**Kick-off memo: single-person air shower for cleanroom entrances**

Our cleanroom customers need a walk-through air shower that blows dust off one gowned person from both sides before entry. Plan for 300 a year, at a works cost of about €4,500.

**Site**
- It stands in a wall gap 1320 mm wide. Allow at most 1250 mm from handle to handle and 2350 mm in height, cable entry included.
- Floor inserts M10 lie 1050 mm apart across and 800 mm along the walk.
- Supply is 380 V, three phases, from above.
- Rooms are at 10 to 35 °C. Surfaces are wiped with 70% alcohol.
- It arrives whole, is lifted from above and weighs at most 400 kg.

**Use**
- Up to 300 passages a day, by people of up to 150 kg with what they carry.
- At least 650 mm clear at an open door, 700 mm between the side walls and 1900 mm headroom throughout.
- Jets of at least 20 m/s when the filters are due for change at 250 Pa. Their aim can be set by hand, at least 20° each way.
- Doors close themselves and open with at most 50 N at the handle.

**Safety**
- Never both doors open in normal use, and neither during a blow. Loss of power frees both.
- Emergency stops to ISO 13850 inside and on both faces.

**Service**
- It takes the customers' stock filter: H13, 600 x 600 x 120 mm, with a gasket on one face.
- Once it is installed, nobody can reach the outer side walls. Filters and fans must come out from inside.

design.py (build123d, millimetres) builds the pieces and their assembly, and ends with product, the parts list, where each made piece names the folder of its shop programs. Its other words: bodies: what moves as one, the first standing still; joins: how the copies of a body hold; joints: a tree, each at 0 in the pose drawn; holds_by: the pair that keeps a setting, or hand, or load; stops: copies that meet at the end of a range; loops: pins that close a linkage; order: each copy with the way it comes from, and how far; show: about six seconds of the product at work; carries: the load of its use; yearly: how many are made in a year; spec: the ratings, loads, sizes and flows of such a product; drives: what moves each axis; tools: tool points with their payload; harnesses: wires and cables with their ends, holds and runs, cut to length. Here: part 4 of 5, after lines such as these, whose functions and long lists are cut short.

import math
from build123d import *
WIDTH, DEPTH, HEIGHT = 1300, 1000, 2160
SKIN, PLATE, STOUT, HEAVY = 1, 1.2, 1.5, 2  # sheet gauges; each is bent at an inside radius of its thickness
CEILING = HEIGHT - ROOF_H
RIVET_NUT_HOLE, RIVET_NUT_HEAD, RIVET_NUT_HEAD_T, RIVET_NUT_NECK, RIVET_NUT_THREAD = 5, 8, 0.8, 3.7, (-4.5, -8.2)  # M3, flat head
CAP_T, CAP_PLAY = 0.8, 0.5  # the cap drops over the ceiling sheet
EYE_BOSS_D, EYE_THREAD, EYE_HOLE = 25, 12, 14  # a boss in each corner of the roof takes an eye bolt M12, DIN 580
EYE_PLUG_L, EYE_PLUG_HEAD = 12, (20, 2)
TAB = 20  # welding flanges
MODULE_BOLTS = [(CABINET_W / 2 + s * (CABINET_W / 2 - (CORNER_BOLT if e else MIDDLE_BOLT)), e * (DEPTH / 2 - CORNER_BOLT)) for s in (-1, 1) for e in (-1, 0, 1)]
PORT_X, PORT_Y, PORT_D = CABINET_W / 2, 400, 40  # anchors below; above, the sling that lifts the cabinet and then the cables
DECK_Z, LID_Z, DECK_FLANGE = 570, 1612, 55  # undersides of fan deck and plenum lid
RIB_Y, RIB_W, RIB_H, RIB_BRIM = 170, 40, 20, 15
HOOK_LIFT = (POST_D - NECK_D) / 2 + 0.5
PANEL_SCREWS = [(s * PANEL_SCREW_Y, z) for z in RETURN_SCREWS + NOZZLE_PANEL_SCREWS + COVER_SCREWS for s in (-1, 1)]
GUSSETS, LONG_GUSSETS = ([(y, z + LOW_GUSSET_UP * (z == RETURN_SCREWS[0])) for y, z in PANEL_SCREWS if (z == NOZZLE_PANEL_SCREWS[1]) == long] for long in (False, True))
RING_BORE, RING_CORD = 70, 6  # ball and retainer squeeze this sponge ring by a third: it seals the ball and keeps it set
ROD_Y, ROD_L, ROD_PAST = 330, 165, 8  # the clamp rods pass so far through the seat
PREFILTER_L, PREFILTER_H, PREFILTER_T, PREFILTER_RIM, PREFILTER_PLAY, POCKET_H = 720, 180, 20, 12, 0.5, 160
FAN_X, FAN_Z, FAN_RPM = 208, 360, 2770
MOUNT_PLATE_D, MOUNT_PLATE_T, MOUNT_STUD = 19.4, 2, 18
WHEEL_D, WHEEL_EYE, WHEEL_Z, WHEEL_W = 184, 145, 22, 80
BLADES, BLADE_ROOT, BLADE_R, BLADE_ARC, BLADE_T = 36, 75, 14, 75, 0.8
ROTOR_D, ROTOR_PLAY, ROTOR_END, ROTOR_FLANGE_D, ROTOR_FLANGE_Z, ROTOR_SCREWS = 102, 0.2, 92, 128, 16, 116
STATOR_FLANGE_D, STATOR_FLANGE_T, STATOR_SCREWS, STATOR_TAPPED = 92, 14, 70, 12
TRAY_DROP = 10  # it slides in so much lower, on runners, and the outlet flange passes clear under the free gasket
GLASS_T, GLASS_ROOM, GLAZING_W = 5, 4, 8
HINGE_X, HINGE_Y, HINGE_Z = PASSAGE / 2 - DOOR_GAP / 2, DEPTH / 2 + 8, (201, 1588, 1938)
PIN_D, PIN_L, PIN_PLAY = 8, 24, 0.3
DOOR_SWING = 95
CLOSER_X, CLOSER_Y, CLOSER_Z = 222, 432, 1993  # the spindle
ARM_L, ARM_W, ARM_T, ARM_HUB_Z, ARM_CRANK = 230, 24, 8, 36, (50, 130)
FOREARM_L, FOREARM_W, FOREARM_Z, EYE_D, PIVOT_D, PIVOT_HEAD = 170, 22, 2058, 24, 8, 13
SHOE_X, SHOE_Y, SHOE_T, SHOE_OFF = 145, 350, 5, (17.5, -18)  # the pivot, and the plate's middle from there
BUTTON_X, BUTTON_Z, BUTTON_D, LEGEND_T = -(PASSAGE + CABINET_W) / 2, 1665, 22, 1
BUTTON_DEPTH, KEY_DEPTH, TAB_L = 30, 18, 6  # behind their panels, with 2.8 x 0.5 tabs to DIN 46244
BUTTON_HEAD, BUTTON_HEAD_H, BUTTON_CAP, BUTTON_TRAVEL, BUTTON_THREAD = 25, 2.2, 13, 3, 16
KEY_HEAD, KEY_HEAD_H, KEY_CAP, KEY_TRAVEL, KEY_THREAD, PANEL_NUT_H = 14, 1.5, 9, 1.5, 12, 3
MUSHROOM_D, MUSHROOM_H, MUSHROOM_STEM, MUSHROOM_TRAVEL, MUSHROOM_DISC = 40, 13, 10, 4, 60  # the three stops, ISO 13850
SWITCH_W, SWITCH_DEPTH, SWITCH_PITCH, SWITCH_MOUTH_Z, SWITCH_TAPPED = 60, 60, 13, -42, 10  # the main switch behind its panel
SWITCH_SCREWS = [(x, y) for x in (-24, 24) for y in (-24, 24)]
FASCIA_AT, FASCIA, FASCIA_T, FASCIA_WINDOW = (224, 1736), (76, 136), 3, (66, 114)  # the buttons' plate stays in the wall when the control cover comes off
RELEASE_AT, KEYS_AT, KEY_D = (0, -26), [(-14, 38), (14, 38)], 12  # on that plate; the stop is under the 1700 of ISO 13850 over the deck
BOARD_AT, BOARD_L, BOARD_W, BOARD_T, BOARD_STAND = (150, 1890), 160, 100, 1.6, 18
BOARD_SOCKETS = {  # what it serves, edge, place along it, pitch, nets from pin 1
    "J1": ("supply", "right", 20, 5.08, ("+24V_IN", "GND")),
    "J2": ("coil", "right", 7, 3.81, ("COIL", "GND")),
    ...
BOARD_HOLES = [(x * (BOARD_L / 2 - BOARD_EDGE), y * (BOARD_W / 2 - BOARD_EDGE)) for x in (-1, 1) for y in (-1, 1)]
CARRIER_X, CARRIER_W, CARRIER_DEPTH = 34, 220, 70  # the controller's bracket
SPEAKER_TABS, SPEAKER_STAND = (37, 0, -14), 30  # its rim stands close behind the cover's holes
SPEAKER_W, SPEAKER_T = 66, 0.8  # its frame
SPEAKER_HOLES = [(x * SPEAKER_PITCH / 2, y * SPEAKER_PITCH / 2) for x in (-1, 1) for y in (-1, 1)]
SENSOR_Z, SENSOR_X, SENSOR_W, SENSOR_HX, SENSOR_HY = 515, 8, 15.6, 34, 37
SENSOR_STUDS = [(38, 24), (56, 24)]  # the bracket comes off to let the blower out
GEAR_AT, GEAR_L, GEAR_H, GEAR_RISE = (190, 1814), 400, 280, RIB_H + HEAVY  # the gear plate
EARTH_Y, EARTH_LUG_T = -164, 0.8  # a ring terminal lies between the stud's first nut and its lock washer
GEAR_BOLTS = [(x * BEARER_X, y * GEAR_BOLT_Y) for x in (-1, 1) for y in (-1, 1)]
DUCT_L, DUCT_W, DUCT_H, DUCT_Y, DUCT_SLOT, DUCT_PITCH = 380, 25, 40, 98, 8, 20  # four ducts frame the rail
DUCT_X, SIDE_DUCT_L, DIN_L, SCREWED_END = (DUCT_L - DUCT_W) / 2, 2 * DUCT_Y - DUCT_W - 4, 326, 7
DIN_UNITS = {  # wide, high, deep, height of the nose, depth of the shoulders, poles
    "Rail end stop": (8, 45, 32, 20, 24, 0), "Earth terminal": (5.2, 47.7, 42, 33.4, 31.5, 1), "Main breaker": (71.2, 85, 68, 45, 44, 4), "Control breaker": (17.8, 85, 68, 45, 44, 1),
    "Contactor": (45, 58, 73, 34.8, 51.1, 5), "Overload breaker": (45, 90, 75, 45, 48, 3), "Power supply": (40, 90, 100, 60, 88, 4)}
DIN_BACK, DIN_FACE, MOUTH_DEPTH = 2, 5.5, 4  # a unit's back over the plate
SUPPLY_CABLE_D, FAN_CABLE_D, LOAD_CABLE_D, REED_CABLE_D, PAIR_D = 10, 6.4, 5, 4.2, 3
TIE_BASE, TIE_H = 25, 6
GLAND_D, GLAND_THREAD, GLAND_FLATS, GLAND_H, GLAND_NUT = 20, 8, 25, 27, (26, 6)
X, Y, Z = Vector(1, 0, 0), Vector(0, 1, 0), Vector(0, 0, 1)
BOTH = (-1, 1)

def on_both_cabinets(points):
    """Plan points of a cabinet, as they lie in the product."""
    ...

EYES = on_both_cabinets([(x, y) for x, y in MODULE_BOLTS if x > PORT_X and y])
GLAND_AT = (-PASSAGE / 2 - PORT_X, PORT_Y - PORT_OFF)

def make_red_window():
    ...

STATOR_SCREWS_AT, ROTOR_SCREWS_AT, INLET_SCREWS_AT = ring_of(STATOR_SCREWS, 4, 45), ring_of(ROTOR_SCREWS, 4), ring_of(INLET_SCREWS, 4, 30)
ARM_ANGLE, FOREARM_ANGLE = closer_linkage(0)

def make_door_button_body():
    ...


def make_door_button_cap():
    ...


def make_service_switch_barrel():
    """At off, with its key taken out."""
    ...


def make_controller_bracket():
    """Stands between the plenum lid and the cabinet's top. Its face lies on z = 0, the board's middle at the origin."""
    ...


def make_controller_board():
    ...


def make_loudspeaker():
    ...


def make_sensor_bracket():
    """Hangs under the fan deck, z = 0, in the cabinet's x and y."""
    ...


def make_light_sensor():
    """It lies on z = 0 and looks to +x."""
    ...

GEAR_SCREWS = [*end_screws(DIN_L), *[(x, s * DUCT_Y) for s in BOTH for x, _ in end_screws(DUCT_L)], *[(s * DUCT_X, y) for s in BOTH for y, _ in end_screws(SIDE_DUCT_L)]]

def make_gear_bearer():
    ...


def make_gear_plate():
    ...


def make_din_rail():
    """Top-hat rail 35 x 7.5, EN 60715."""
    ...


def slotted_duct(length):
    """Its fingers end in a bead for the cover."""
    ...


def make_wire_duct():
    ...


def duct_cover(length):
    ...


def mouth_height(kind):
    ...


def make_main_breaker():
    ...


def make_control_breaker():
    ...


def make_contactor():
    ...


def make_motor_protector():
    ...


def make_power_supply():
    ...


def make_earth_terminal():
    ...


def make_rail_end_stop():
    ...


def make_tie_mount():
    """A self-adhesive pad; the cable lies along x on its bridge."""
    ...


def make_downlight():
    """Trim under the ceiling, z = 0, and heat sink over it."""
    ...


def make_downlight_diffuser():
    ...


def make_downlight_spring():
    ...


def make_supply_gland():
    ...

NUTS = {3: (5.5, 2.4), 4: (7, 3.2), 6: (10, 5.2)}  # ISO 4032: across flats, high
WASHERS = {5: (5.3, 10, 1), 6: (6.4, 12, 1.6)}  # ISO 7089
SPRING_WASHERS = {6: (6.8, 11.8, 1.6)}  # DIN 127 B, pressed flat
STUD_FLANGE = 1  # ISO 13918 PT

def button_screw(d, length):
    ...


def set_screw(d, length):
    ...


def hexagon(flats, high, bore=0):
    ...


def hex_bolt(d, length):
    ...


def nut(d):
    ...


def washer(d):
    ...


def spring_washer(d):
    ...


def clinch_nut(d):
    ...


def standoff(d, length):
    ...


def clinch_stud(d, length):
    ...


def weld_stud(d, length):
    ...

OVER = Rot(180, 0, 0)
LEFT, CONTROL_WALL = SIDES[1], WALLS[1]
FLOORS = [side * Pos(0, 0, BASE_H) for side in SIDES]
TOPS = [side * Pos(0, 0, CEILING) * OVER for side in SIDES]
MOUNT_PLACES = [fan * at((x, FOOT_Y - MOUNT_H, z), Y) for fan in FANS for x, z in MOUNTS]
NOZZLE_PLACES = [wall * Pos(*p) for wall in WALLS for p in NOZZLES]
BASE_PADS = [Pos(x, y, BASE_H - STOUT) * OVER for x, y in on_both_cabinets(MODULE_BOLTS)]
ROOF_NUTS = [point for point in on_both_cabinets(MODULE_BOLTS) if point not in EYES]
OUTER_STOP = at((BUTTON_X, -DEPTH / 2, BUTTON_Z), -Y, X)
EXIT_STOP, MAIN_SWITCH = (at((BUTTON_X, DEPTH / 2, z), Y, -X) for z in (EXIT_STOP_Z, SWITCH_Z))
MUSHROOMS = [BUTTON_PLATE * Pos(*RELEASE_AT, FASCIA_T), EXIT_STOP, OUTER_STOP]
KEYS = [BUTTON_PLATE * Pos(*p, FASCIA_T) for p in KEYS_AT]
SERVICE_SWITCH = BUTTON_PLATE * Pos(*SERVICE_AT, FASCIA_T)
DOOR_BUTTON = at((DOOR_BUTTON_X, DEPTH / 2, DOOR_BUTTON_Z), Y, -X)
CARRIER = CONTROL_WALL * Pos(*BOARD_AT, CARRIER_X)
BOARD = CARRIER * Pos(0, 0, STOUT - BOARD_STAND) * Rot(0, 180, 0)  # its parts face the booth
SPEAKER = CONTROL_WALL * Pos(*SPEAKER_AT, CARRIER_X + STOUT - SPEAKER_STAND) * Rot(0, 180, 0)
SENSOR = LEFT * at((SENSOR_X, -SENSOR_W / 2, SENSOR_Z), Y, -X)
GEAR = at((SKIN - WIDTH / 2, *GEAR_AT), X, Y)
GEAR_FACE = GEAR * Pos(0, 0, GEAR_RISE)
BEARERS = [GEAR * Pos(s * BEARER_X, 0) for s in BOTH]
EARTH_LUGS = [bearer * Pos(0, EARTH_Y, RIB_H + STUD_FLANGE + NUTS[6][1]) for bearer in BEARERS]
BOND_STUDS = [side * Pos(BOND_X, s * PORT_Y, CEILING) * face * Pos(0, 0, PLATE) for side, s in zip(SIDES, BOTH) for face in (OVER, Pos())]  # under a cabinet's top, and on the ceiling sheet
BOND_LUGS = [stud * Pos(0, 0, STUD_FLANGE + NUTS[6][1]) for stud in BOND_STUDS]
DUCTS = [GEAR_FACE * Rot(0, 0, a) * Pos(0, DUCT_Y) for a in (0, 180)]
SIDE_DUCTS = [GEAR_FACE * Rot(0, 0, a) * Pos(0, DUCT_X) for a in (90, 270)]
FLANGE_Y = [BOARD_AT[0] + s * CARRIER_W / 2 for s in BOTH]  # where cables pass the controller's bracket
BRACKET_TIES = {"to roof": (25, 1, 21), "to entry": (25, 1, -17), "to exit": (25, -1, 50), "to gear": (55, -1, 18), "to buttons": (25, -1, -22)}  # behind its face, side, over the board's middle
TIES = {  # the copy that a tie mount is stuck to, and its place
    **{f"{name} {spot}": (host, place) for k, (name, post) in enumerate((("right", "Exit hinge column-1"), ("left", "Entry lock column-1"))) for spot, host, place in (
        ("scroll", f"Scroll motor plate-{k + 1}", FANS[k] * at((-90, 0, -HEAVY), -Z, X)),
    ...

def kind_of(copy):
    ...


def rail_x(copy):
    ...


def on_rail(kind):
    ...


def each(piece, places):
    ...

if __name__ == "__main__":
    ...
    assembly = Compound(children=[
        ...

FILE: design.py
        SERVICE_SWITCH * make_service_switch_barrel(),  # Service switch barrel-1
        SERVICE_SWITCH * Pos(0, 0, -FASCIA_T) * OVER * hexagon(KEY_HEAD, PANEL_NUT_H, KEY_D),  # Service switch nut-1
        DOOR_BUTTON * make_door_button_body(),  # Door button body-1
        DOOR_BUTTON * make_door_button_cap(),  # Door button cap-1
        DOOR_BUTTON * Pos(0, 0, -SKIN) * OVER * hexagon(BUTTON_HEAD, PANEL_NUT_H, BUTTON_D),  # Door button nut-1
        *each(make_red_window(), [CONTROL_WALL * Pos(0, SENSOR_Z, SKIN) * Rot(0, 0, 90), CONTROL_WALL * Pos(*BOARD_AT, SKIN)]),  # Red window
        CARRIER * make_controller_bracket(),  # Controller bracket-1
        *each(standoff(3, BOARD_STAND), [BOARD * Pos(x, y, -BOARD_STAND) for x, y in BOARD_HOLES]),  # Board standoff
        BOARD * make_controller_board(),  # Controller board-1
        *each(button_screw(3, 6), [BOARD * Pos(x, y, BOARD_T) for x, y in BOARD_HOLES]),  # Board screw
        *each(standoff(3, SPEAKER_STAND), [SPEAKER * Pos(x, y, -SPEAKER_STAND) for x, y in SPEAKER_HOLES]),  # Loudspeaker standoff
        SPEAKER * make_loudspeaker(),  # Loudspeaker-1
        *each(button_screw(3, 6), [SPEAKER * Pos(x, y, SPEAKER_T) for x, y in SPEAKER_HOLES]),  # Loudspeaker screw
        LEFT * Pos(0, 0, DECK_Z) * make_sensor_bracket(),  # Sensor bracket-1
        *each(clinch_nut(4), [SENSOR * Pos(-SENSOR_HX, s * SENSOR_HY / 2, SENSOR_W + HEAVY) for s in BOTH]),  # Sensor bracket nut
        *each(clinch_stud(4, 10), [LEFT * Pos(x, y, DECK_Z + PLATE) * OVER for x, y in SENSOR_STUDS]),  # Sensor stud
        *each(nut(4), [LEFT * Pos(x, y, DECK_Z - HEAVY) * OVER for x, y in SENSOR_STUDS]),  # Sensor nut
        SENSOR * make_light_sensor(),  # Light sensor-1
        *each(button_screw(4, 20), [SENSOR * Pos(-SENSOR_HX, s * SENSOR_HY / 2) * OVER for s in BOTH]),  # Sensor screw
        *each(make_gear_bearer(), BEARERS),  # Gear bearer
        *each(clinch_nut(6), [GEAR * Pos(x, y, RIB_H - STOUT) * OVER for x, y in GEAR_BOLTS]),  # Bearer nut
        GEAR * Pos(0, 0, RIB_H) * make_gear_plate(),  # Gear plate-1
        *each(clinch_nut(4), [GEAR * Pos(x, y, RIB_H) * OVER for x, y in GEAR_SCREWS]),  # Gear plate nut
        *each(washer(6), [GEAR * Pos(x, y, GEAR_RISE) for x, y in GEAR_BOLTS]),  # Gear plate washer
        *each(hex_bolt(6, 12), [GEAR * Pos(x, y, GEAR_RISE + WASHERS[6][2]) for x, y in GEAR_BOLTS]),  # Gear plate bolt with thread lock
        *each(weld_stud(6, 16), [place * Pos(0, EARTH_Y, RIB_H) for place in BEARERS]),  # Earth stud
        *each(nut(6), [lug * Pos(0, 0, z) for z in (-NUTS[6][1], EARTH_LUG_T + SPRING_WASHERS[6][2]) for lug in EARTH_LUGS]),  # Earth nut
        *each(spring_washer(6), [lug * Pos(0, 0, EARTH_LUG_T) for lug in EARTH_LUGS]),  # Earth lock washer
        *each(weld_stud(6, 16), BOND_STUDS),  # Bonding stud
        *each(nut(6), [lug * Pos(0, 0, z) for z in (-NUTS[6][1], EARTH_LUG_T + SPRING_WASHERS[6][2]) for lug in BOND_LUGS]),  # Bonding nut
        *each(spring_washer(6), [lug * Pos(0, 0, EARTH_LUG_T) for lug in BOND_LUGS]),  # Bonding lock washer
        GEAR_FACE * make_din_rail(),  # DIN rail-1
        *each(make_wire_duct(), DUCTS),  # Wire duct
        *each(slotted_duct(SIDE_DUCT_L), SIDE_DUCTS),  # Side duct
        *each(duct_cover(DUCT_L), DUCTS),  # Wire duct cover
        *each(duct_cover(SIDE_DUCT_L), SIDE_DUCTS),  # Side duct cover
        *each(button_screw(4, 6), [GEAR_FACE * Pos(x, y, 1) for x, y in GEAR_SCREWS]),  # Gear plate screw with thread lock
        *each(make_rail_end_stop(), on_rail("Rail end stop")),  # Rail end stop
        *each(set_screw(4, 20), [place * Pos(0, 0, 19) for place in on_rail("Rail end stop")]),  # End stop screw
        *each(make_earth_terminal(), on_rail("Earth terminal")),  # Earth terminal
        *each(make_main_breaker(), on_rail("Main breaker")),  # Main breaker
        *each(make_control_breaker(), on_rail("Control breaker")),  # Control breaker
        *each(make_contactor(), on_rail("Contactor")),  # Contactor
        *each(make_motor_protector(), on_rail("Overload breaker")),  # Overload breaker
        *each(make_power_supply(), on_rail("Power supply")),  # Power supply
        *each(make_tie_mount(), [place for _, place in TIES.values()]),  # Cable tie mount
        Pos(0, 0, CEILING) * make_downlight(),  # Downlight-1
        Pos(0, 0, CEILING) * make_downlight_diffuser(),  # LED diffuser-1
        *each(make_downlight_spring(), [Pos(0, 0, CEILING) * Rot(0, 0, a) for a in (90, 270)]),  # Downlight clip
        Pos(*GLAND_AT, HEIGHT) * make_supply_gland(),  # Supply gland-1
        Pos(*GLAND_AT, HEIGHT - CAP_T) * OVER * hexagon(*GLAND_NUT, GLAND_D),  # Supply gland nut-1
    ])


# ======================================================================== The product's lists
def of(name, count=1, batch=0):
    """Names of the copies in one batch of a piece."""
    return [f"{name}-{batch * count + k + 1}" for k in range(count)]


def one(name, k=0):
    return f"{name}-{k + 1}"


def made(names, material="stainless steel 304", finish="brushed stainless steel", **more):
    return {name: {"folder": name.lower().replace(" ", "_"), "material": material, "finish": finish, **more} for name in names.split(", ")}


def bought(names, what, material=None, finish=None, grams=None, **more):
    said = {"bought": what, "material": material, "finish": finish, "grams": grams, **more}
    return {name: {key: value for key, value in said.items() if value} for name in names.split(", ")}


def stainless(names, standard):
    return bought(names, standard, "stainless steel 304", "stainless steel")


def clinched(names, standard):
    """A self-clinching part is harder than the stainless sheet that it is pressed into."""
    return bought(names, standard, "stainless steel 17-4PH", "stainless steel")


def thread(male, d, pitch, z0, z1, points=((0, 0),)):
    return [{"male": male, "d": d, "pitch": pitch, "from": [x, y, z0], "to": [x, y, z1]} for x, y in points]


def joined(how, host, copies):
    return [[copy, host, how] for copy in copies]


def paired(how, copies, hosts):
    return [[copy, host, how] for copy, host in zip(copies, hosts)]


def put(copies, *path, **more):
    """A step of assembly; the moves lead from the piece's place outward."""
    return {"put": [copies] if isinstance(copies, str) else copies, **({"path": [list(move) for move in path]} if path else {}), **more}


def group(name, *steps):
    return {"group": name, "steps": list(steps)}


MOTOR = "external-rotor induction motor 102, two-pole, 0.55 kW, 2770 rpm, 1.9 N m, 380 V three-phase, 1.4 A, sealed ball bearings"
MOUNT = "anti-vibration rubber mount 20 x 20, two studs M6 x 18, 76 N/mm"
HEPA_FILTER = "HEPA filter 600 x 600 x 120, H13, aluminium frame, depth within 0.5, one gasket 8 thick"
PREFILTER = "panel prefilter 720 x 180 x 20, G4, washable"
CLOSER = "hydraulic door closer EN 1154 size 2, 18 N m, with backcheck and switchable hold-open, forged parallel arm with buffered stop shoe"
LOCK = "concealed magnetic shear lock 165 x 24, 2.7 kN, 24 V 6 W, fail-safe"
MUSHROOM_STOP = "emergency stop push button 22 mm, red mushroom head 40, latching, twist release, 1 NC, 24 V 5 A"
SWITCH_HANDLE = "red rotary handle on a yellow plate 66 x 66 for a main switch, takes a padlock at off"
TIME_KEY = "stainless push button for a 12 mm hole, momentary, 1 NO, 24 V 2 A"
KEY_SWITCH = "key switch for a 12 mm hole, 90 degrees, 1 NO, 24 V 0.5 A, key comes out at off only"
PUSH_BUTTON = "stainless push button 22 mm, momentary, flush, green, 1 NO, 24 V 2 A"
DOWNLIGHT = "LED downlight 24 V 5 W, cut-out 80, with spring clips"
GLAND = "nylon cable gland M20 x 1.5 with locknut, for cable of 7 to 13 mm"
CASE = ("PA6-GF30 V0", "light grey plastic")

PIECES = {
    **made("Base deck, Base channel, Anchor channel, Outer wall, Entry hinge column, Exit hinge column, Entry lock column, Exit lock column"),
    **made("Cabinet end, Fan deck, Sensor fan deck, Plenum lid, Filter seat, Filter flange, Wall rib, Rebate gusset, Long rebate gusset, Conduit, Fan bracket"),
    **made("Ceiling sheet, Roof beam, Shoe backing plate, Roof cap, Jamb stop, Head stop, Filter guide, Filter clamp bar, Gear bearer, Controller bracket, Sensor bracket"),
    **made("Return panel, Sensor return panel, Prefilter bottom rail, Prefilter side rail, Nozzle panel, Panel rib, Panel edge rib, Upper cover, Control cover, Nozzle retainer"),
    **made("Entry hinge stile, Exit hinge stile, Entry lock stile, Exit lock stile, Entry top rail, Exit top rail, Middle rail, Bottom rail, Stile cap, Closer backing plate, Armature backing plate"),
    **made("Hinge pin, Hinge socket, Door hinge leaf, Jamb hinge leaf, Hinge backing plate, Handle spacer"),
    **made("Nozzle dish, Nozzle ball, Handle, Outer handle foot, Inner handle foot", finish="polished stainless steel"),
    **made("Scroll motor plate, Scroll wrapper, Scroll inlet plate, Outlet flange, Inlet ring, Wheel disc, Wheel blade, Wheel ring", "steel DC01", "zinc steel"),
    **made("Fan tray, Gear plate, Inlet guard", "galvanised steel DX51D", "zinc steel"),
    **made("Upright panel seal, Cross panel seal, Outlet gasket", "foam", "dark grey foam"),  # soft EPDM, 10 kPa at 30%, self-adhesive
    **made("Jamb seal, Head seal, Door sweep, Cross glazing strip, Upright glazing strip", "rubber EPDM", "grey rubber"),
    **made("Outer cross bead, Outer upright bead, Inner cross bead, Inner upright bead", "aluminium 6063-T6", "anodised aluminium"),
    **made("Hinge bush, Nozzle seat ring", "acetal (POM)", "grey plastic"),
    **made("Red window", "PET", "clear red"),
    **made("Controller board", "FR4", "green"),
    **made("Module washer, Module pad, Lifting boss, Lock saddle, Lower seam strip, Middle seam strip, Upper seam strip, Panel standoff, Panel hook, Button plate"),
    **made("Mushroom stop disc", "PET", "yellow plastic"),
    **made("Near plenum end, Far plenum end, Tray runner"),
    **clinched("Base nut, Roof nut, Seat nut, Bearer nut", "CLINCH M6"),
    **bought("Tray nut", "CLINCH M6", "zinc steel", "zinc steel"),
    **clinched("Beam nut, Sensor bracket nut, Magnet nut", "CLINCH M4"),
    **bought("Inlet nut, Gear plate nut", "CLINCH M4", "zinc steel", "zinc steel"),
    **clinched("Test port nut", "CLINCH M5"),
    **clinched("Board standoff", f"STANDOFF M3x{BOARD_STAND}"),
    **clinched("Loudspeaker standoff, Button plate standoff", f"STANDOFF M3x{SPEAKER_STAND}"),
    **clinched("Sensor stud", "STUD M4x10"),
    **stainless("Module bolt, Tray bolt", "ISO4017 M6x20"),  # the tray bolts reach through their nuts while the tray is down, and take thread lock
    **stainless("Gear plate bolt with thread lock", "ISO4017 M6x12"),
    **stainless("Tray washer, Gear plate washer", "ISO7089 M6"),
    **stainless("Mount nut", "ISO7040 M6"),
    **stainless("Rod lock nut, Bar stop nut, Earth nut, Bonding nut", "ISO4032 M6"),  # the stop nuts set the squeeze of the filter's gasket
    **stainless("Sensor nut", "ISO4032 M4"),
    **stainless("Nozzle nut", "ISO4032 M3"),
    **stainless("Clamp wing nut", "DIN315 M6"),
    **stainless("Clamp rod", f"ROD M6x{ROD_L}"),  # set in thread sealant, since it passes the filter's seat
    **stainless("Board screw, Loudspeaker screw", "ISO7380 M3x6"),
    **stainless("Gear plate screw with thread lock", "ISO7380 M4x6"),
    **stainless("Roof screw, Inlet screw", "ISO7380 M4x8"),  # the inlet screws take thread lock
    **stainless("Panel screw", "ISO7380 M4x10"),
    **stainless("Main switch screw", "ISO7380 M4x12"),
    **stainless("Sensor screw", "ISO7380 M4x20"),
    **stainless("Shoe screw", "ISO7380 M6x16"),
    **stainless("Wheel screw with thread lock", "ISO4762 M4x8"),
    **stainless("Magnet screw", "ISO4762 M4x30"),
    **stainless("Test port screw", "ISO4762 M5x8"),
    **stainless("Closer screw", "ISO4762 M5x25"),
    **stainless("Motor screw with thread lock", "ISO4762 M6x12"),
    **stainless("Handle bolt", "ISO4762 M6x55"),
    **stainless("Bead screw", "ISO10642 M3x20"),
    **stainless("Armature screw, Button plate screw", "ISO10642 M3x8"),
    **stainless("Hinge screw", "ISO10642 M4x10"),
    **stainless("Handle set screw", "ISO4026 M4x6"),
    **stainless("End stop screw", "ISO4026 M4x20"),
    **bought("Test port washer", "NYLON M5", "PA6", "white plastic"),
    **bought("Earth lock washer, Bonding lock washer", "spring lock washer M6, DIN 127 B, 6.1 x 11.8 x 1.6", "zinc steel", "zinc steel", 0.86),
    **bought("Nozzle stud", "weld stud M3 x 8, ISO 13918 PT, stainless A2", "stainless steel 304", "stainless steel", 0.43, threads=thread(True, 3, 0.5, STUD_FLANGE, 8)),
    **bought("Earth stud, Bonding stud", "weld stud M6 x 16, ISO 13918 PT, stainless A2", "stainless steel 304", "stainless steel", 3, threads=thread(True, 6, 1, STUD_FLANGE, 16)),
    **bought("Bead rivet nut", "blind rivet nut M3, flat head, sheet 0.5-2, stainless A2", "stainless steel 304", "stainless steel", 0.9, threads=thread(False, 3, 0.5, *RIVET_NUT_THREAD)),
    **bought("Nozzle O-ring", f"sponge rubber O-ring {RING_BORE} x {RING_CORD}, closed-cell, skinned", "EPDM foam", "black foam", 3.4),
    **bought("Pane", f"toughened glass {GLASS_T} mm, edges ground", "glass", "clear", 7040),
    **bought("Anchor grommet", f"rubber grommet, blind, for a {PORT_D} mm hole in {PLATE} mm sheet", "rubber", "black rubber", 6, flexible=True),
    **bought("Lifting boss plug", f"nylon blanking screw M{EYE_THREAD} x {EYE_PLUG_L}, low head", "PA6", "light grey plastic", 2, threads=thread(True, EYE_THREAD, 1.75, 0, -EYE_PLUG_L)),
    **bought("Cable grommet", f"rubber grommet for a {PORT_D} mm hole in {PLATE} mm sheet, bore 32", "rubber", "black rubber", 5, flexible=True),
    **bought("Conduit bush", "barbed push-in rubber bush for 25 mm conduit", "rubber", "black rubber", 2.8),
    **bought("Fan motor stator", MOTOR, "aluminium", "aluminium", 3300, threads=thread(False, 6, 1, 0, STATOR_TAPPED, STATOR_SCREWS_AT)),
    **bought("Fan motor rotor", MOTOR, "steel", "black paint", 1900, threads=thread(False, 4, 0.7, WHEEL_Z, ROTOR_FLANGE_Z, ROTOR_SCREWS_AT)),
    **bought("Mount stud plate", MOUNT, "zinc steel", "zinc steel", 8.6, threads=thread(True, 6, 1, 0, -MOUNT_STUD)),
    **bought("Mount rubber", MOUNT, "rubber, 55 shore a", "black rubber", 5.6, flexible=True),
    **bought("HEPA filter frame", HEPA_FILTER, "aluminium", "anodised aluminium", 2100),
    **bought("HEPA filter pack", HEPA_FILTER, "glass-fibre filter paper", "white paper", 2900),
    **bought("HEPA gasket", HEPA_FILTER, "neoprene foam", "black foam", 30),
    **bought("Prefilter frame", PREFILTER, "aluminium", "aluminium", 200),
    **bought("Prefilter fleece", PREFILTER, "polyester filter felt", "white felt", 120),
    **bought("Closer body", CLOSER, "aluminium", "silver paint", 850),
    **bought("Closer arm", CLOSER, "steel", "silver paint", 530),
    **bought("Closer forearm", CLOSER, "steel", "silver paint", 260),
    **bought("Entry closer shoe, Exit closer shoe", CLOSER, "steel", "silver paint", 410),
    **bought("Closer buffer", CLOSER, "rubber", "black rubber", 5),
    **bought("Lock magnet", LOCK, "steel", "nickel", 750),
    **bought("Lock armature", "sprung armature 165 x 24 for a shear lock", "steel", "nickel", 450),
    **bought("Door reed switch", "snap-in reed switch 9.5 x 25, NO, 24 V 0.5 A, with leads", "ABS", "white plastic", 4),
    **bought("Reed magnet", "door magnet in a snap-in sleeve 9.5 x 25", "ABS", "white plastic", 5),
    **bought("Mushroom stop body", MUSHROOM_STOP, "stainless steel 304", "stainless steel", 29, threads=thread(True, BUTTON_D, 1, 0, -BUTTON_THREAD)),
    **bought("Mushroom stop head", MUSHROOM_STOP, "PC", "red plastic", 14),
    **bought("Mushroom stop nut", MUSHROOM_STOP, "nickel brass", "nickel", 5, threads=thread(False, BUTTON_D, 1, 0, PANEL_NUT_H)),
    **bought("Main switch body", "switch-disconnector 4-pole 20 A 400 V, IEC 60947-3, panel mounting, with terminal shrouds", *CASE, 170, threads=thread(False, 4, 0.7, 0, -SWITCH_TAPPED, SWITCH_SCREWS)),
    **bought("Main switch plate", SWITCH_HANDLE, CASE[0], "yellow plastic", 28),
    **bought("Main switch handle", SWITCH_HANDLE, CASE[0], "red plastic", 25),
    **bought("Time key body", TIME_KEY, "stainless steel 304", "stainless steel", 5, threads=thread(True, KEY_D, 0.75, 0, -KEY_THREAD)),
    **bought("Time key cap", TIME_KEY, "stainless steel 304", "stainless steel", 0.8),
    **bought("Time key nut", TIME_KEY, "nickel brass", "nickel", 1.1, threads=thread(False, KEY_D, 0.75, 0, PANEL_NUT_H)),
    **bought("Service switch body", KEY_SWITCH, "zinc", "nickel", 11, threads=thread(True, KEY_D, 0.75, 0, -KEY_THREAD)),
    **bought("Service switch barrel", KEY_SWITCH, "zinc", "nickel", 1),
    **bought("Service switch nut", KEY_SWITCH, "nickel brass", "nickel", 1.1, threads=thread(False, KEY_D, 0.75, 0, PANEL_NUT_H)),
    **bought("Door button body", PUSH_BUTTON, "stainless steel 304", "stainless steel", 29, threads=thread(True, BUTTON_D, 1, 0, -BUTTON_THREAD)),
    **bought("Door button cap", PUSH_BUTTON, "PC", "green plastic", 1),
    **bought("Door button nut", PUSH_BUTTON, "nickel brass", "nickel", 5, threads=thread(False, BUTTON_D, 1, 0, PANEL_NUT_H)),
    **bought("Loudspeaker", "voice loudspeaker, 66 mm square frame, 8 ohm 5 W", "zinc steel", "black paint", 138),
    **bought("Light sensor", "photoelectric sensor with background suppression, 800 mm, PNP, 24 V 1 W, M12 plug", "ABS", "dark grey plastic", 61),
    **bought("DIN rail", f"top-hat rail 35 x 7.5, {DIN_L} long", "zinc steel", "zinc steel", 115),
    **bought("Wire duct", f"slotted wiring duct {DUCT_W} x {DUCT_H}, {DUCT_L} long", "PVC", "grey plastic", 45),
    **bought("Side duct", f"slotted wiring duct {DUCT_W} x {DUCT_H}, {SIDE_DUCT_L} long", "PVC", "grey plastic", 20),
    **bought("Wire duct cover", f"snap-on cover for a wiring duct {DUCT_W} wide, {DUCT_L} long", "PVC", "grey plastic", 21, flexible=True),
    **bought("Side duct cover", f"snap-on cover for a wiring duct {DUCT_W} wide, {SIDE_DUCT_L} long", "PVC", "grey plastic", 9, flexible=True),
    **bought("Cable tie mount", f"self-adhesive cable tie mount {TIE_BASE} x {TIE_BASE}", "ABS", "white plastic", 1.6),
    **bought("Rail end stop", "screw end stop for a 35 mm rail", *CASE, 9, threads=thread(False, 4, 0.7, 37.5, 5.5)),
    **bought("Earth terminal", "rail earth terminal 2.5 mm2", CASE[0], "green plastic", 10),
    **bought("Main breaker", "circuit breaker 4-pole C10 400 V", *CASE, 272),
    **bought("Control breaker", "circuit breaker 1-pole C6 230 V", *CASE, 67),  # it passes the rail supply's inrush
    **bought("Contactor", "mini contactor, 3 poles, 9 A AC-3, coil 24 V DC 4 W", *CASE, 130),
    **bought("Overload breaker", "protection switch 3-pole 1 to 1.6 A 400 V, thermal and magnetic", *CASE, 260),
    **bought("Power supply", "rail power supply 24 V 2.5 A 60 W", *CASE, 330),
    **bought("Downlight", DOWNLIGHT, "aluminium", "white paint", 110),
    **bought("LED diffuser", DOWNLIGHT, "PC", "white plastic", 10),
    **bought("Downlight clip", DOWNLIGHT, "stainless spring steel 301", "stainless steel", 3, flexible=True),
    **bought("Supply gland", GLAND, "PA6", "light grey plastic", 13, threads=thread(True, GLAND_D, 1.5, 0, -GLAND_THREAD)),
    **bought("Supply gland nut", GLAND, "PA6", "light grey plastic", 2, threads=thread(False, GLAND_D, 1.5, 0, GLAND_NUT[1])),
}

SIDE_NAMES, DOOR_NAMES = ("right", "left"), ("entry", "exit")
COLUMNS = (["Entry hinge column-1", "Exit hinge column-1"], ["Exit lock column-1", "Entry lock column-1"])
FAN_DECKS = ("Fan deck-1", "Sensor fan deck-1")
RETURN_PANELS = ("Return panel-1", "Sensor return panel-1")
COVERS = ("Upper cover-1", "Control cover-1")
INWARD = (-X, X)  # from each cabinet toward the booth
NOZZLE_NAMES = [f"nozzle {k + 1}" for k in range(len(NOZZLE_PLACES))]
PUSHED = [("outer stop button", "Mushroom stop head-3", OUTER_STOP, MUSHROOM_TRAVEL),
          ("inner stop button", "Mushroom stop head-1", MUSHROOMS[0], MUSHROOM_TRAVEL), ("exit stop button", "Mushroom stop head-2", MUSHROOMS[1], MUSHROOM_TRAVEL),
          ("time up key", "Time key cap-1", KEYS[0], KEY_TRAVEL), ("time down key", "Time key cap-2", KEYS[1], KEY_TRAVEL),
          ("door button", "Door button cap-1", DOOR_BUTTON, BUTTON_TRAVEL)]
DOOR_SET = {"Middle rail": 1, "Bottom rail": 1, "Door sweep": 1, "Stile cap": 4, "Closer backing plate": 1, "Armature backing plate": 2, "Pane": 2, "Cross glazing strip": 4, "Upright glazing strip": 4,
            "Outer cross bead": 4, "Outer upright bead": 4, "Inner cross bead": 4, "Inner upright bead": 4, "Hinge bush": 3, "Hinge socket": 3, "Door hinge leaf": 3,
            "Handle": 2, "Outer handle foot": 2, "Inner handle foot": 2, "Handle spacer": 2, "Handle bolt": 2, "Handle set screw": 2,
            "Closer body": 1, "Closer screw": 4, "Lock armature": 1, "Armature screw": 2, "Reed magnet": 1}


def handed(k):
    """Hinge stile, lock stile, top rail and closer shoe of a door."""
    return [f"{DOOR_NAMES[k].title()} {name}-1" for name in ("hinge stile", "lock stile", "top rail", "closer shoe")]


def bead_rows(name, k):
    """The three fasteners of each inner bead of a door, and the way from them into the window."""
    return [(of(name, 3, first + 4 * k + n), way * (-1) ** n) for first, way in ((0, Z), (8, X)) for n in range(4)]


def door_copies(k):
    return handed(k)[:3] + [copy for name, count in DOOR_SET.items() for copy in of(name, count, k)] + [copy for name in ("Bead screw", "Bead rivet nut") for row, _ in bead_rows(name, k) for copy in row]


def ties(*names):
    """These ties, or all those of a numbered row."""
    return [tie for tie in TIES if tie in names or tie.rstrip(" 0123456789") in names]


def mounts(*names):
    return [one("Cable tie mount", list(TIES).index(tie)) for tie in ties(*names)]


def panel_standoffs(k, n):
    """Those on column n of cabinet k."""
    return of("Panel standoff", len(PANEL_SCREWS), k)[n::2]


def gussets(k, n, low=0, high=CEILING):
    names = of("Rebate gusset", len(GUSSETS), k) + of("Long rebate gusset", len(LONG_GUSSETS), k)
    return [name for name, (_, z) in zip(names, GUSSETS + LONG_GUSSETS) if low < z < high][n::2]


def hooks(k, n):
    """Those on panel n, from below, of cabinet k."""
    return of("Panel hook", 2, 3 * k + n)


def seam_strips(k):
    return [one(f"{bay} seam strip", k) for bay in ("Lower", "Middle", "Upper")]


def plenum_ends(k):
    return [one(f"{end} plenum end", k) for end in ("Near", "Far")]


def roof_pad(point):
    return one("Module pad", len(BASE_PADS) + on_both_cabinets(MODULE_BOLTS).index(point))


def prefilter_pocket(k):
    return [one("Prefilter bottom rail", k), *of("Prefilter side rail", 2, k)]


def cabinet_joins(k):
    """Ribs, strips and flanges are spot-welded. The partitions are tacked to the columns' lips and laps, and no seam is run behind a column's face.
    The seat is seam-welded to its two ends on the bench, corners too, and tested with dye. Their flanges are laid in sealant on deck, outer wall and lid, and spot-welded at 40.
    Sealant shuts the plenums' joints and bend reliefs, and beds the filter flange, which is spot-welded clamped to a flat table"""
    walls, deck, lid, seat, floor, top = of("Outer wall", 2, k), FAN_DECKS[k], one("Plenum lid", k), one("Filter seat", k), one("Cabinet end", k), one("Cabinet end", k + 2)
    return [*[j for wall, rib in zip(walls, of("Wall rib", 2, k)) for j in joined("weld", wall, [deck, lid, floor, top, rib, *seam_strips(k)])], *paired("weld", of("Jamb stop", 2, k), COLUMNS[k]),
            *[j for n, post in enumerate(COLUMNS[k]) for j in joined("weld", post, [walls[n], deck, lid, floor, top, *panel_standoffs(k, n)])],
            *[j for end, wall in zip(plenum_ends(k), walls) for j in joined("weld", end, [seat, deck, wall, lid])],
            *joined("weld", deck, [seat, one("Conduit", k)]), *joined("weld", lid, [seat, one("Conduit", k)]), *joined("weld", floor, of("Fan bracket", 2, k)),
            *joined("press", one("Filter flange", k), of("Seat nut", 4, k)), *joined("press", deck, of("Test port nut", 2, k)), *joined("weld", one("Filter flange", k), [seat, *of("Filter guide", 3, k)]),
            *paired("weld", of("Tray runner", 2, k), of("Fan bracket", 2, k)), *joined("press", one("Fan tray", k), of("Tray nut", 4, k)),
            *joined("press", one("Conduit", k), [one("Conduit bush", k), one("Conduit bush", k + 2)]),
            *paired("glue", of("Jamb seal", 2, k), of("Jamb stop", 2, k)), *paired("glue", of("Upright panel seal", 2, k), COLUMNS[k]),
            *paired("glue", of("Cross panel seal", 4, k), [floor, deck, lid, top]), [one("Outlet gasket", k), deck, "glue"], *joined("weld", one("Nozzle panel", k), of("Panel rib", 2, k) + of("Panel edge rib", 2, k)),
            *[[post, gusset, "weld"] for n, post in enumerate(COLUMNS[k]) for gusset in gussets(k, n)],
            *[j for n, panel in enumerate((RETURN_PANELS[k], one("Nozzle panel", k), COVERS[k])) for j in joined("weld", panel, hooks(k, n))],
            *joined("weld", RETURN_PANELS[k], prefilter_pocket(k)), [one("Prefilter frame", k), one("Prefilter bottom rail", k), "rests"]]


def blower_joins(k):
    sides = [one("Scroll motor plate", k), one("Scroll inlet plate", k)]
    return [*joined("weld", one("Scroll wrapper", k), sides), *joined("weld", one("Outlet flange", k), sides + [one("Scroll wrapper", k)]), *joined("press", sides[1], of("Inlet nut", 4, k)),
            *joined("weld", one("Wheel disc", k), of("Wheel blade", BLADES, k)), *joined("weld", one("Wheel ring", k), of("Wheel blade", BLADES, k))]


def door_joins(k):
    hinge_stile, lock_stile, top_rail, _ = handed(k)
    rails = [one("Bottom rail", k), one("Middle rail", k), top_rail]
    round_panes = rails[:2] + rails[1:] + [lock_stile, hinge_stile] * 2
    return [*joined("weld", hinge_stile, rails + of("Door hinge leaf", 3, k)), *joined("weld", lock_stile, rails), *paired("weld", of("Stile cap", 4, k), [lock_stile, hinge_stile] * 2),
            *joined("weld", top_rail, [one("Closer backing plate", k), *of("Armature backing plate", 2, k)]), [one("Reed magnet", k), lock_stile, "snap"], [one("Door sweep", k), rails[0], "glue"],
            *[j for (row, _), tube in zip(bead_rows("Bead rivet nut", k), round_panes) for j in joined("crimp", tube, row)],
            *joined("weld", one("Handle", 2 * k), of("Outer handle foot", 2, k)), *joined("weld", one("Handle", 2 * k + 1), of("Inner handle foot", 2, k))]


def jamb_hinge_steps(k):
    """The pins of a door are screwed to their jamb, along a straightedge."""
    e, hinges = BOTH[k], range(3 * k, 3 * k + 3)
    return [put(of("Hinge backing plate", 3, k), X * 70, Y * -e * 100, X * -200), *[put(f"@jamb hinge {h + 1}", Y * e * 80) for h in hinges], put(of("Hinge screw", 12, k), X * -40, Y * e * 80)]

def cabinet_steps(k):
    """Welds one cabinet."""
    name, inward, (lower, mid, upper) = SIDE_NAMES[k], INWARD[k], seam_strips(k)
    own = (jamb_hinge_steps(0) + jamb_hinge_steps(1), [put(part, Z * 510) for part in ("@bearer 1", "@bearer 2", "@controller bracket")])[k]
    under_lid, over_lid = ([put(gussets(k, n, *span), inward * -30, Z.cross(inward) * s * 80, inward * 150) for n, s in enumerate(BOTH)] for span in ((0, LID_Z), (LID_Z, CEILING)))
    return [group(f"{name} plenum", put(one("Filter seat", k)), *[put(end, Z.cross(inward) * -s * 30) for end, s in zip(plenum_ends(k), BOTH)]),
            group(f"{name} seat", put(one("Filter flange", k)), put(of("Seat nut", 4, k), inward * -30), put(of("Filter guide", 3, k), inward * 30), put(f"@{name} plenum", inward * -160)),
            group(f"{name} top", put(one("Cabinet end", k + 2)), put(one("Bonding stud", 2 * k), Z * -30)),
            group(f"{name} deck", put(FAN_DECKS[k]), put(of("Test port nut", 2, k) + of("Sensor stud", 2) * k, Z * 80)),
            *[group(f"fan bracket {b + 1}", put(one("Fan bracket", b)), put(one("Tray runner", b), inward * 200)) for b in (2 * k, 2 * k + 1)],
            *[group(f"{name} column {n + 1}", put(post), put(panel_standoffs(k, n), inward * 40)) for n, post in enumerate(COLUMNS[k])],
            group(f"{name} cabinet", put(mid), put(of("Outer wall", 2, k), inward * -30), put(of("Wall rib", 2, k), inward * 30), *[put(f"@{name} column {n}", inward * 30) for n in (1, 2)],
                  put(f"@{name} deck", Z * -620), *under_lid, put(f"@{name} seat", (inward + Z) * TAB, Z * (DECK_FLANGE - TAB), inward * 300),
                  put(one("Plenum lid", k), Z * 510), put([lower, upper], inward * 300), *over_lid, *own,
                  put(one("Conduit", k), Z * 1560), put(one("Cabinet end", k), Z * -100), put(f"@{name} top", Z * 100),
                  *[put(f"@fan bracket {b + 1}", Z * 100, inward * 300) for b in (2 * k, 2 * k + 1)], put(of("Jamb stop", 2, k), inward * 30))]


def roof_steps():
    """What lies in the headers is slid in under their lips."""
    return [*[group(f"beam {k + 1}", put(one("Roof beam", k)), put(of("Beam nut", 3, k), Z * -20, INWARD[k // 2] * -40)) for k in range(4)],
            *[group(f"saddle {k + 1}", put(one("Lock saddle", k)), put(of("Magnet nut", 2, k), Z * 20)) for k in (0, 1)],
            *[group(f"roof pad {k + 1}", put(roof_pad(point)), put(one("Roof nut", k), Z * 20)) for k, point in enumerate(ROOF_NUTS)],
            group("roof", put("Ceiling sheet-1"), *[put(f"@roof pad {k + 1}", Z * 10 - Y * y / 6, Z * 90) for k, (_, y) in enumerate(ROOF_NUTS)],
                  *[put(roof_pad(point), Z * 10 - Y * point[1] / 6, Z * 90) for point in EYES], put(of("Lifting boss", 4), Z * 90),
                  *[put(f"@saddle {k + 1}", Z * 10 - Y * e * 60, Z * 90) for k, e in enumerate(BOTH)], put(of("Bonding stud", 4)[1::2], Z * 90),
                  *[put(f"@beam {k + 1}", Z * 90) for k in range(4)], put(of("Shoe backing plate", 2), Z * 90), put(of("Head stop", 2), Z * -20))]


def blower_steps(k):
    name, inward = SIDE_NAMES[k], INWARD[k]
    return [group(f"{name} wheel", put(one("Wheel disc", k)), put(of("Wheel blade", BLADES, k), inward * 20), put(one("Wheel ring", k), inward * 20)),
            group(f"{name} impeller", put([one("Fan motor stator", k), one("Fan motor rotor", k)]), put(f"@{name} wheel", inward * 90), put(of("Wheel screw with thread lock", 4, k), inward * 100)),
            group(f"{name} inlet plate", put(one("Scroll inlet plate", k)), put(of("Inlet nut", 4, k), inward * -20)),
            group(f"{name} scroll", put(one("Scroll motor plate", k)), put(one("Scroll wrapper", k), inward * 20), put(f"@{name} inlet plate", inward * 20), put(one("Outlet flange", k), Z * 20),
                  put(f"@{name} impeller", inward * 170), put(of("Motor screw with thread lock", 4, k), inward * -50), put(one("Inlet ring", k), inward * 50), put(one("Inlet guard", k), inward * 50),
                  put(of("Inlet screw", 4, k), inward * 50), put(mounts(f"{name} scroll"), inward * -50)),
            group(f"{name} blower", put(one("Fan tray", k)), put(of("Tray nut", 4, k), Z * -30),
                  *[put([one("Mount stud plate", m), one("Mount rubber", m), one("Mount stud plate", m + len(MOUNT_PLACES))], Z * 40) for m in range(4 * k, 4 * k + 4)],
                  put(of("Mount nut", 4, k), Z * -30), put(f"@{name} scroll", Z * 30),
                  *[put(of("Mount nut", 2, 4 + 2 * k + n), Z * 25, inward * s * 60) for n, s in enumerate(BOTH)])]


def bolted_end(batch, away, inward):
    """The bolts in the columns are reached round the jambs."""
    along = Plane((FLOORS + TOPS)[batch]).y_dir
    return [put(copy, away * 30, inward * (x - PORT_X), away * 70 - along * y / 4, inward * 300)
            for name in ("Module washer", "Module bolt") for copy, (x, y) in zip(of(name, len(MODULE_BOLTS), batch), MODULE_BOLTS)]


def mount_steps():
    """Tie mounts are stuck on by hand; those in the columns are reached round the jambs."""
    steps = []
    for k, (host, place) in enumerate(TIES.values()):
        face, (x, y, z) = Plane(place).z_dir, place.position
        clear = Vector(0, math.copysign(340, y), 1800 if z > LID_Z else FAN_Z) - Vector(0, y, z) - face * 20
        if not host.startswith(("Scroll", "Controller")):
            steps.append(put(one("Cable tie mount", k), *([Z * 90] if z > CEILING else [face * 20, clear + X * face.X * 20, INWARD[x < 0] * 300])))
    return steps


def drive_steps(k):
    """The blower slides into a wall from the booth, low, and its bolts draw it straight up onto the gasket. The light sensor goes in after it."""
    name, inward = SIDE_NAMES[k], INWARD[k]
    sensor = [group("sensor", put("Sensor bracket-1"), put(of("Sensor bracket nut", 2), Y * -40), put("Light sensor-1", Y * 20), put(of("Sensor screw", 2), Y * 40)),
              put("@sensor", Z * -20, inward * 150), put(of("Sensor nut", 2), Z * -20, inward * 150)]
    return [*[put(one("Conduit bush", k + 2 * n), Z * s * 60, Z.cross(inward) * 90, inward * 150) for n, s in enumerate(BOTH)],
            put(one("Outlet gasket", k), Z * -20, inward * 300), *blower_steps(k),
            put(f"@{name} blower", Z * -TRAY_DROP, inward * 300), put(of("Tray washer", 4, k), Z * 40, inward * 300), put(of("Tray bolt", 4, k), Z * 40, inward * 300), *sensor * k]


def fitting_steps(k):
    """Filters and panels shut a wall from the booth."""
    name, inward = SIDE_NAMES[k], INWARD[k]
    screws, nozzles = of("Panel screw", len(PANEL_SCREWS), k), range(6 * k, 6 * k + 6)
    return [put(of("Upright panel seal", 2, k), inward * 60), put(of("Cross panel seal", 4, k), inward * 60),
            put(of("Clamp rod", 4, k), inward * 250), put(of("Rod lock nut", 4, k), inward * 250), put(of("Bar stop nut", 4, k), inward * 250),
            put([one("HEPA filter frame", k), one("HEPA filter pack", k), one("HEPA gasket", k)], inward * 250),
            put(of("Filter clamp bar", 2, k), inward * 120), put(of("Clamp wing nut", 4, k), inward * 120),
            *[group(f"dish {n + 1}", put(one("Nozzle dish", n)), put(of("Nozzle stud", 3, n), inward * -40)) for n in nozzles],
            group(f"{name} nozzle panel", put(one("Nozzle panel", k)), put(of("Panel rib", 2, k) + of("Panel edge rib", 2, k), inward * -40), put(hooks(k, 1), inward * -40),
                  *[put(f"@dish {n + 1}", inward * 40) for n in nozzles],
                  *[put(of(part, count, k), inward * -90) for part, count in (("Nozzle seat ring", 6), ("Nozzle ball", 6), ("Nozzle O-ring", 6), ("Nozzle retainer", 6), ("Nozzle nut", 18))]),
            put(f"@{name} nozzle panel", Z * HOOK_LIFT, inward * 120), put(screws[4:10], inward * 40),
            group(f"{name} return panel", put(RETURN_PANELS[k]), put(prefilter_pocket(k) + hooks(k, 0), inward * -40),
                  put([one("Prefilter frame", k), one("Prefilter fleece", k)], Z * (POCKET_H + 2), inward * -40), *[put("Red window-1", inward * -40)] * k),
            put(f"@{name} return panel", Z * HOOK_LIFT, inward * 60), put(screws[:4], inward * 40),
            group(f"{name} cover", put(COVERS[k]), put(hooks(k, 2), inward * -40), *[put("Red window-2", inward * -40)] * k),
            put(f"@{name} cover", Z * HOOK_LIFT, inward * 80), put(screws[10:], inward * 40)]


def door_steps(k):
    """Welds a door with its sockets on a jig's pins, grinds its seams flush and regrains it, drops it onto its own pins standing open, links its closer and glazes it."""
    name, e = DOOR_NAMES[k], BOTH[k]
    out = Y * e
    by_window = (Z * -400, out * 400)
    hinge_stile, lock_stile, top_rail, shoe = handed(k)
    panes = (2 * k, 2 * k + 1)
    return [*[group(f"pane {p + 1}", put(one("Pane", p)), *[put(one(f"{kind} glazing strip", 2 * p + n), way * s * 20) for kind, way in (("Cross", Z), ("Upright", X)) for n, s in enumerate(BOTH)]) for p in panes],
            group(f"{name} outer handle", put(one("Handle", 2 * k)), put(of("Outer handle foot", 2, k), out * -20)),
            group(f"{name} inner handle", put(one("Handle", 2 * k + 1)), put(of("Inner handle foot", 2, k), out * 20)),
            group(f"{name} leaf", put(top_rail), put(one("Closer backing plate", k), X * 220), put(of("Armature backing plate", 2, k), X * -250),
                  put(hinge_stile, X * 20), put([one("Middle rail", k), one("Bottom rail", k)], X * -20), put(lock_stile, X * -20),
                  put(of("Stile cap", 2, 2 * k), Z * -20), put(of("Stile cap", 2, 2 * k + 1), Z * 20), put(of("Door hinge leaf", 3, k), X * 20), put(of("Hinge socket", 3, k), out * 20),
                  put(of("Hinge bush", 3, k), Z * -40, out * 30), put(one("Door sweep", k), Z * -20), *[put(row, way * 20, out * 40) for row, way in bead_rows("Bead rivet nut", k)],
                  put(of("Inner cross bead", 4, k), out * -40), put(of("Inner upright bead", 4, k), out * -40),
                  put(f"@{name} outer handle", out * 30), put(of("Handle spacer", 2, k), out * -60), put(of("Handle bolt", 2, k), out * -70), put(f"@{name} inner handle", out * -30),
                  put(of("Handle set screw", 2, k), Z * -20, out * -80), put(one("Lock armature", k), Z * 40), put(of("Armature screw", 2, k), Z * 30), put(one("Reed magnet", k), X * -40)),
            put(f"@{name} leaf", Z * (PIN_L + 5), out * 100, turn={"at": [HINGE_X, e * HINGE_Y, 0], "axis": [0, 0, -e], "angle": 90}),
            put([one("Closer body", k), one("Closer arm", k), one("Closer forearm", k), shoe, one("Closer buffer", k)], out * -100, *by_window),
            put(of("Closer screw", 4, k), out * -80, *by_window), put(of("Shoe screw", 4, k), *by_window),
            *[put(f"@pane {p + 1}", out * 100) for p in panes], put(of("Outer cross bead", 4, k), out * 100), put(of("Outer upright bead", 4, k), out * 100),
            *[put(row, way * 30, out * 100) for row, way in bead_rows("Bead screw", k)]]


def door_joints(k):
    name, e = DOOR_NAMES[k], BOTH[k]
    elbow = Vector(SHOE_X, e * SHOE_Y, FOREARM_Z + ARM_T / 2) + Vector(FOREARM_L, 0).rotate(Axis.Z, -e * FOREARM_ANGLE)
    hinge = {"type": "hinge", "axis": [0, 0, -e]}
    return [{"name": f"{name} door", "on": "booth", "moves": f"{name} door", "at": [HINGE_X, e * HINGE_Y, HINGE_Z[1]], "range": [0, DOOR_SWING], **hinge,
             "holds_by": "hand"},
            {"name": f"{name} closer spindle", "on": f"{name} door", "moves": f"{name} arm", "at": [CLOSER_X, e * CLOSER_Y, CLOSER_Z], **hinge},
            {"name": f"{name} closer elbow", "on": f"{name} arm", "moves": f"{name} forearm", "at": list(elbow), **hinge}]


# ======================================================================== Wiring
PHASES = {"L1": "brown", "L2": "black", "L3": "grey"}
EARTH = "green-yellow"
FAN_AMPS, SUPPLY_AMPS, CONTROL_AMPS, COIL_AMPS, LOCK_AMPS, LAMP_AMPS, INPUT_AMPS = 1.4, 0.3, 1.1, 0.17, 0.25, 0.21, 0.005
LINE_AMPS, STOP_AMPS = 2 * FAN_AMPS + SUPPLY_AMPS, COIL_AMPS + 2 * LOCK_AMPS
LINES = [*[(net, colour, LINE_AMPS) for net, colour in PHASES.items()], ("N", "blue", SUPPLY_AMPS)]
WIRED = "Board screw-1"  # the step after which the booth is wired


def spot(place, *point):
    return [round(value, 2) for value in (place * Pos(*point)).position]


def led(place, *points):
    """Where the fitter leads a run."""
    return [spot(place, *point) for point in points]


def way(place, direction):
    return [round(b - a, 2) for a, b in zip(spot(place, 0, 0, 0), spot(place, *direction))]


def end(copy, by, place, point, out, row=None, **more):
    return {"on": copy, "by": by, "at": spot(place, *point), "out": way(place, out), **({"row": way(place, row)} if row else {}), **more}


def passing(place, point, along, **more):
    return {"at": spot(place, *point), "along": way(place, along), **more}


def tied(names, cables):
    """Ties round cables of these diameters."""
    bundle = cables[0] if len(cables) == 1 else 1.2 * math.hypot(*cables)
    return {name: passing(TIES[name][1], (0, 0, TIE_H + bundle / 2), X, tie=mounts(name)[0]) for name in ties(*names)}


def straight(row):
    """A run along a row of ties, just slack."""
    first, *rest = ties(row)
    pitch = round((TIES[rest[0]][1].position - TIES[first][1].position).length)
    return [first, *[step for tie in rest for step in (pitch + 1, tie)]]


def sockets(*references):
    return {reference: {"board": "Controller board-1", "ref": reference, "keyed": "coding keys"} for reference in references}


def nets_of(reference):
    return list(enumerate(BOARD_SOCKETS[reference][-1], 1))


def board_wires(reference, size, colours, amps):
    """Single wires from a socket of the board to what it serves."""
    return [[net, f"{reference}.{pin}", f"{BOARD_SOCKETS[reference][0]}.{pin}", f"{size} {colour}", amps] for (pin, net), colour in zip(nets_of(reference), colours.split())]


def board_cable(reference, kind, d, amps, pins=(1, 2)):
    return {"kind": kind, "d": d, "from": reference, "to": BOARD_SOCKETS[reference][0],
            "cores": [[net, str(pin), str(far), colour, amps] for (pin, net), far, colour in zip(nets_of(reference), pins, ("brown", "blue", "black"))]}


def from_board(reference, tie):
    """From a plug round the bracket's edge."""
    _, side, along, pitch, _ = BOARD_SOCKETS[reference]
    s = 1 if side == "left" else -1
    return [reference, BRACKET_TIES[tie][0] + (55 if pitch < 3 else 48), spot(LEFT, CARRIER_X - BOARD_STAND + 2, FLANGE_Y[s > 0] + 4 * s, BOARD_AT[1] + along), tie]


def tabs(copy, place, d, depth):
    return end(copy, "spade 2.8", place, (0, 0, -depth - TAB_L), -Z, X, pitch=d / 2)


def mouth(copy, side, pole):
    """A terminal on the gear plate: side 1 is the upper one, and poles count from 0 at the supply's side."""
    wide, high, *_, poles = DIN_UNITS[kind_of(copy)]
    return rail_x(copy) + wide * (0.5 - (pole + 0.5) / poles), side * (high / 2 - MOUTH_DEPTH), DIN_BACK + mouth_height(kind_of(copy))


def ferrules(copy, side, pole):
    """Wires in a row of terminals about that pole."""
    wide, *_, poles = DIN_UNITS[kind_of(copy)]
    return end(copy, "ferrule", GEAR_FACE, mouth(copy, side, pole), Y * side, -X, pitch=wide / poles)


def nearest_slot(x):
    return DUCT_PITCH * round(x / DUCT_PITCH)


def into_duct(terminal, level):
    """From a terminal through the nearest slot to the middle of the duct, at that level over the plate."""
    (x, _, z), side = mouth(*terminal), terminal[1]
    slot = nearest_slot(x)
    return led(GEAR_FACE, (x, side * (DUCT_Y - 44), z), (slot, side * (DUCT_Y - 20), level), (slot, side * DUCT_Y, level))


def dressed(*via, duct=None):
    """Wires that are bent by hand along their points, and cut to fit."""
    return {"via": list(via), "dressed": True, **({"in": duct} if duct else {})}


def switch_terminals(side):
    return end("Main switch body-1", "ferrule", MAIN_SWITCH, (0, side * (SWITCH_W / 2 - MOUTH_DEPTH), SWITCH_MOUTH_Z - SKIN), Y * side, X, pitch=SWITCH_PITCH)


def from_switch(side):
    return spot(MAIN_SWITCH, 0, side * (SWITCH_W / 2 + 35), SWITCH_MOUTH_Z - SKIN)


def supply_cable():
    """Its cores end on the main switch itself, as IEC 60204-1 advises. Its run over the roof is the site's, and is left off"""
    gland, earth, cores = Pos(*GLAND_AT, HEIGHT), ("Earth terminal-1", 1, 0), [*LINES, ("PE", EARTH, 0)]
    x, y, z = mouth(*earth)
    over_duct = led(GEAR_FACE, (x, DUCT_Y - 16, DUCT_H + 12), (x, y + 20, z))
    return {"name": "Supply cable", "after": "Roof screw-1",
            "ends": {"site": {"by": "open", "at": spot(gland, 0, 0, 45), "out": list(-Z)}, "jacket": passing(gland, (0, 0, -130), Z, by="strip"), "switch": switch_terminals(1), "earth": ferrules(*earth)},
            "holds": {"gland": passing(gland, (0, 0, 15), Z, by="Supply gland-1")},
            "runs": [["site", 30, "gland", 146, "jacket"], {**dressed("jacket", spot(gland, 0, 0, -160), from_switch(1), "switch"), "cover": "grey sleeve"},
                     dressed("jacket", spot(gland, 0, 0, -185), *over_duct, "earth")],
            "cables": [{"kind": "5x1.5 cable", "d": SUPPLY_CABLE_D, "from": "site", "to": "jacket", "cores": [[net, str(pin), str(pin), colour, amps] for pin, (net, colour, amps) in enumerate(cores, 1)]}],
            "wires": [[net, f"jacket.{pin}", "earth.1" if net == "PE" else f"switch.{pin}", f"1.5 mm2 {colour}", amps] for pin, (net, colour, amps) in enumerate(cores, 1)]}


def switched_feed():
    """From the main switch through a slot of the side duct."""
    main, level, slot = ("Main breaker-1", 1, 1.5), 14, -2 * DUCT_PITCH
    rise = led(GEAR_FACE, *[(x, y, level) for x, y in ((DUCT_X + 2 * DUCT_W, slot), (DUCT_X, slot), (DUCT_X, DUCT_Y))])
    return {"name": "Switched feed", "after": WIRED, "ends": {"switch": switch_terminals(-1), "main": ferrules(*main)},
            "runs": [dressed("switch", from_switch(-1), *rise, *into_duct(main, level)[::-1], "main")],
            "wires": [[f"{net}_SWITCHED", f"switch.{pin}", f"main.{pin}", f"1.5 mm2 {colour}", amps] for pin, (net, colour, amps) in enumerate(LINES, 1)]}


def panel_wire(net, wire, amps, level, start, finish, duct=0):
    """A wire of the gear plate, at its own level in the ducts; duct is the side duct by which it rises."""
    rise = led(GEAR_FACE, *[(duct * DUCT_X, s * DUCT_Y, level) for s in BOTH]) if duct else []
    return {"name": f"Panel wire {net} to {finish[0]}", "after": "End stop screw-1", "ends": {"start": ferrules(*start), "finish": ferrules(*finish)},
            "runs": [dressed("start", *into_duct(start, level), *rise, *into_duct(finish, level)[::-1], "finish")],
            "wires": [[net, "start.1", "finish.1", wire, amps]]}
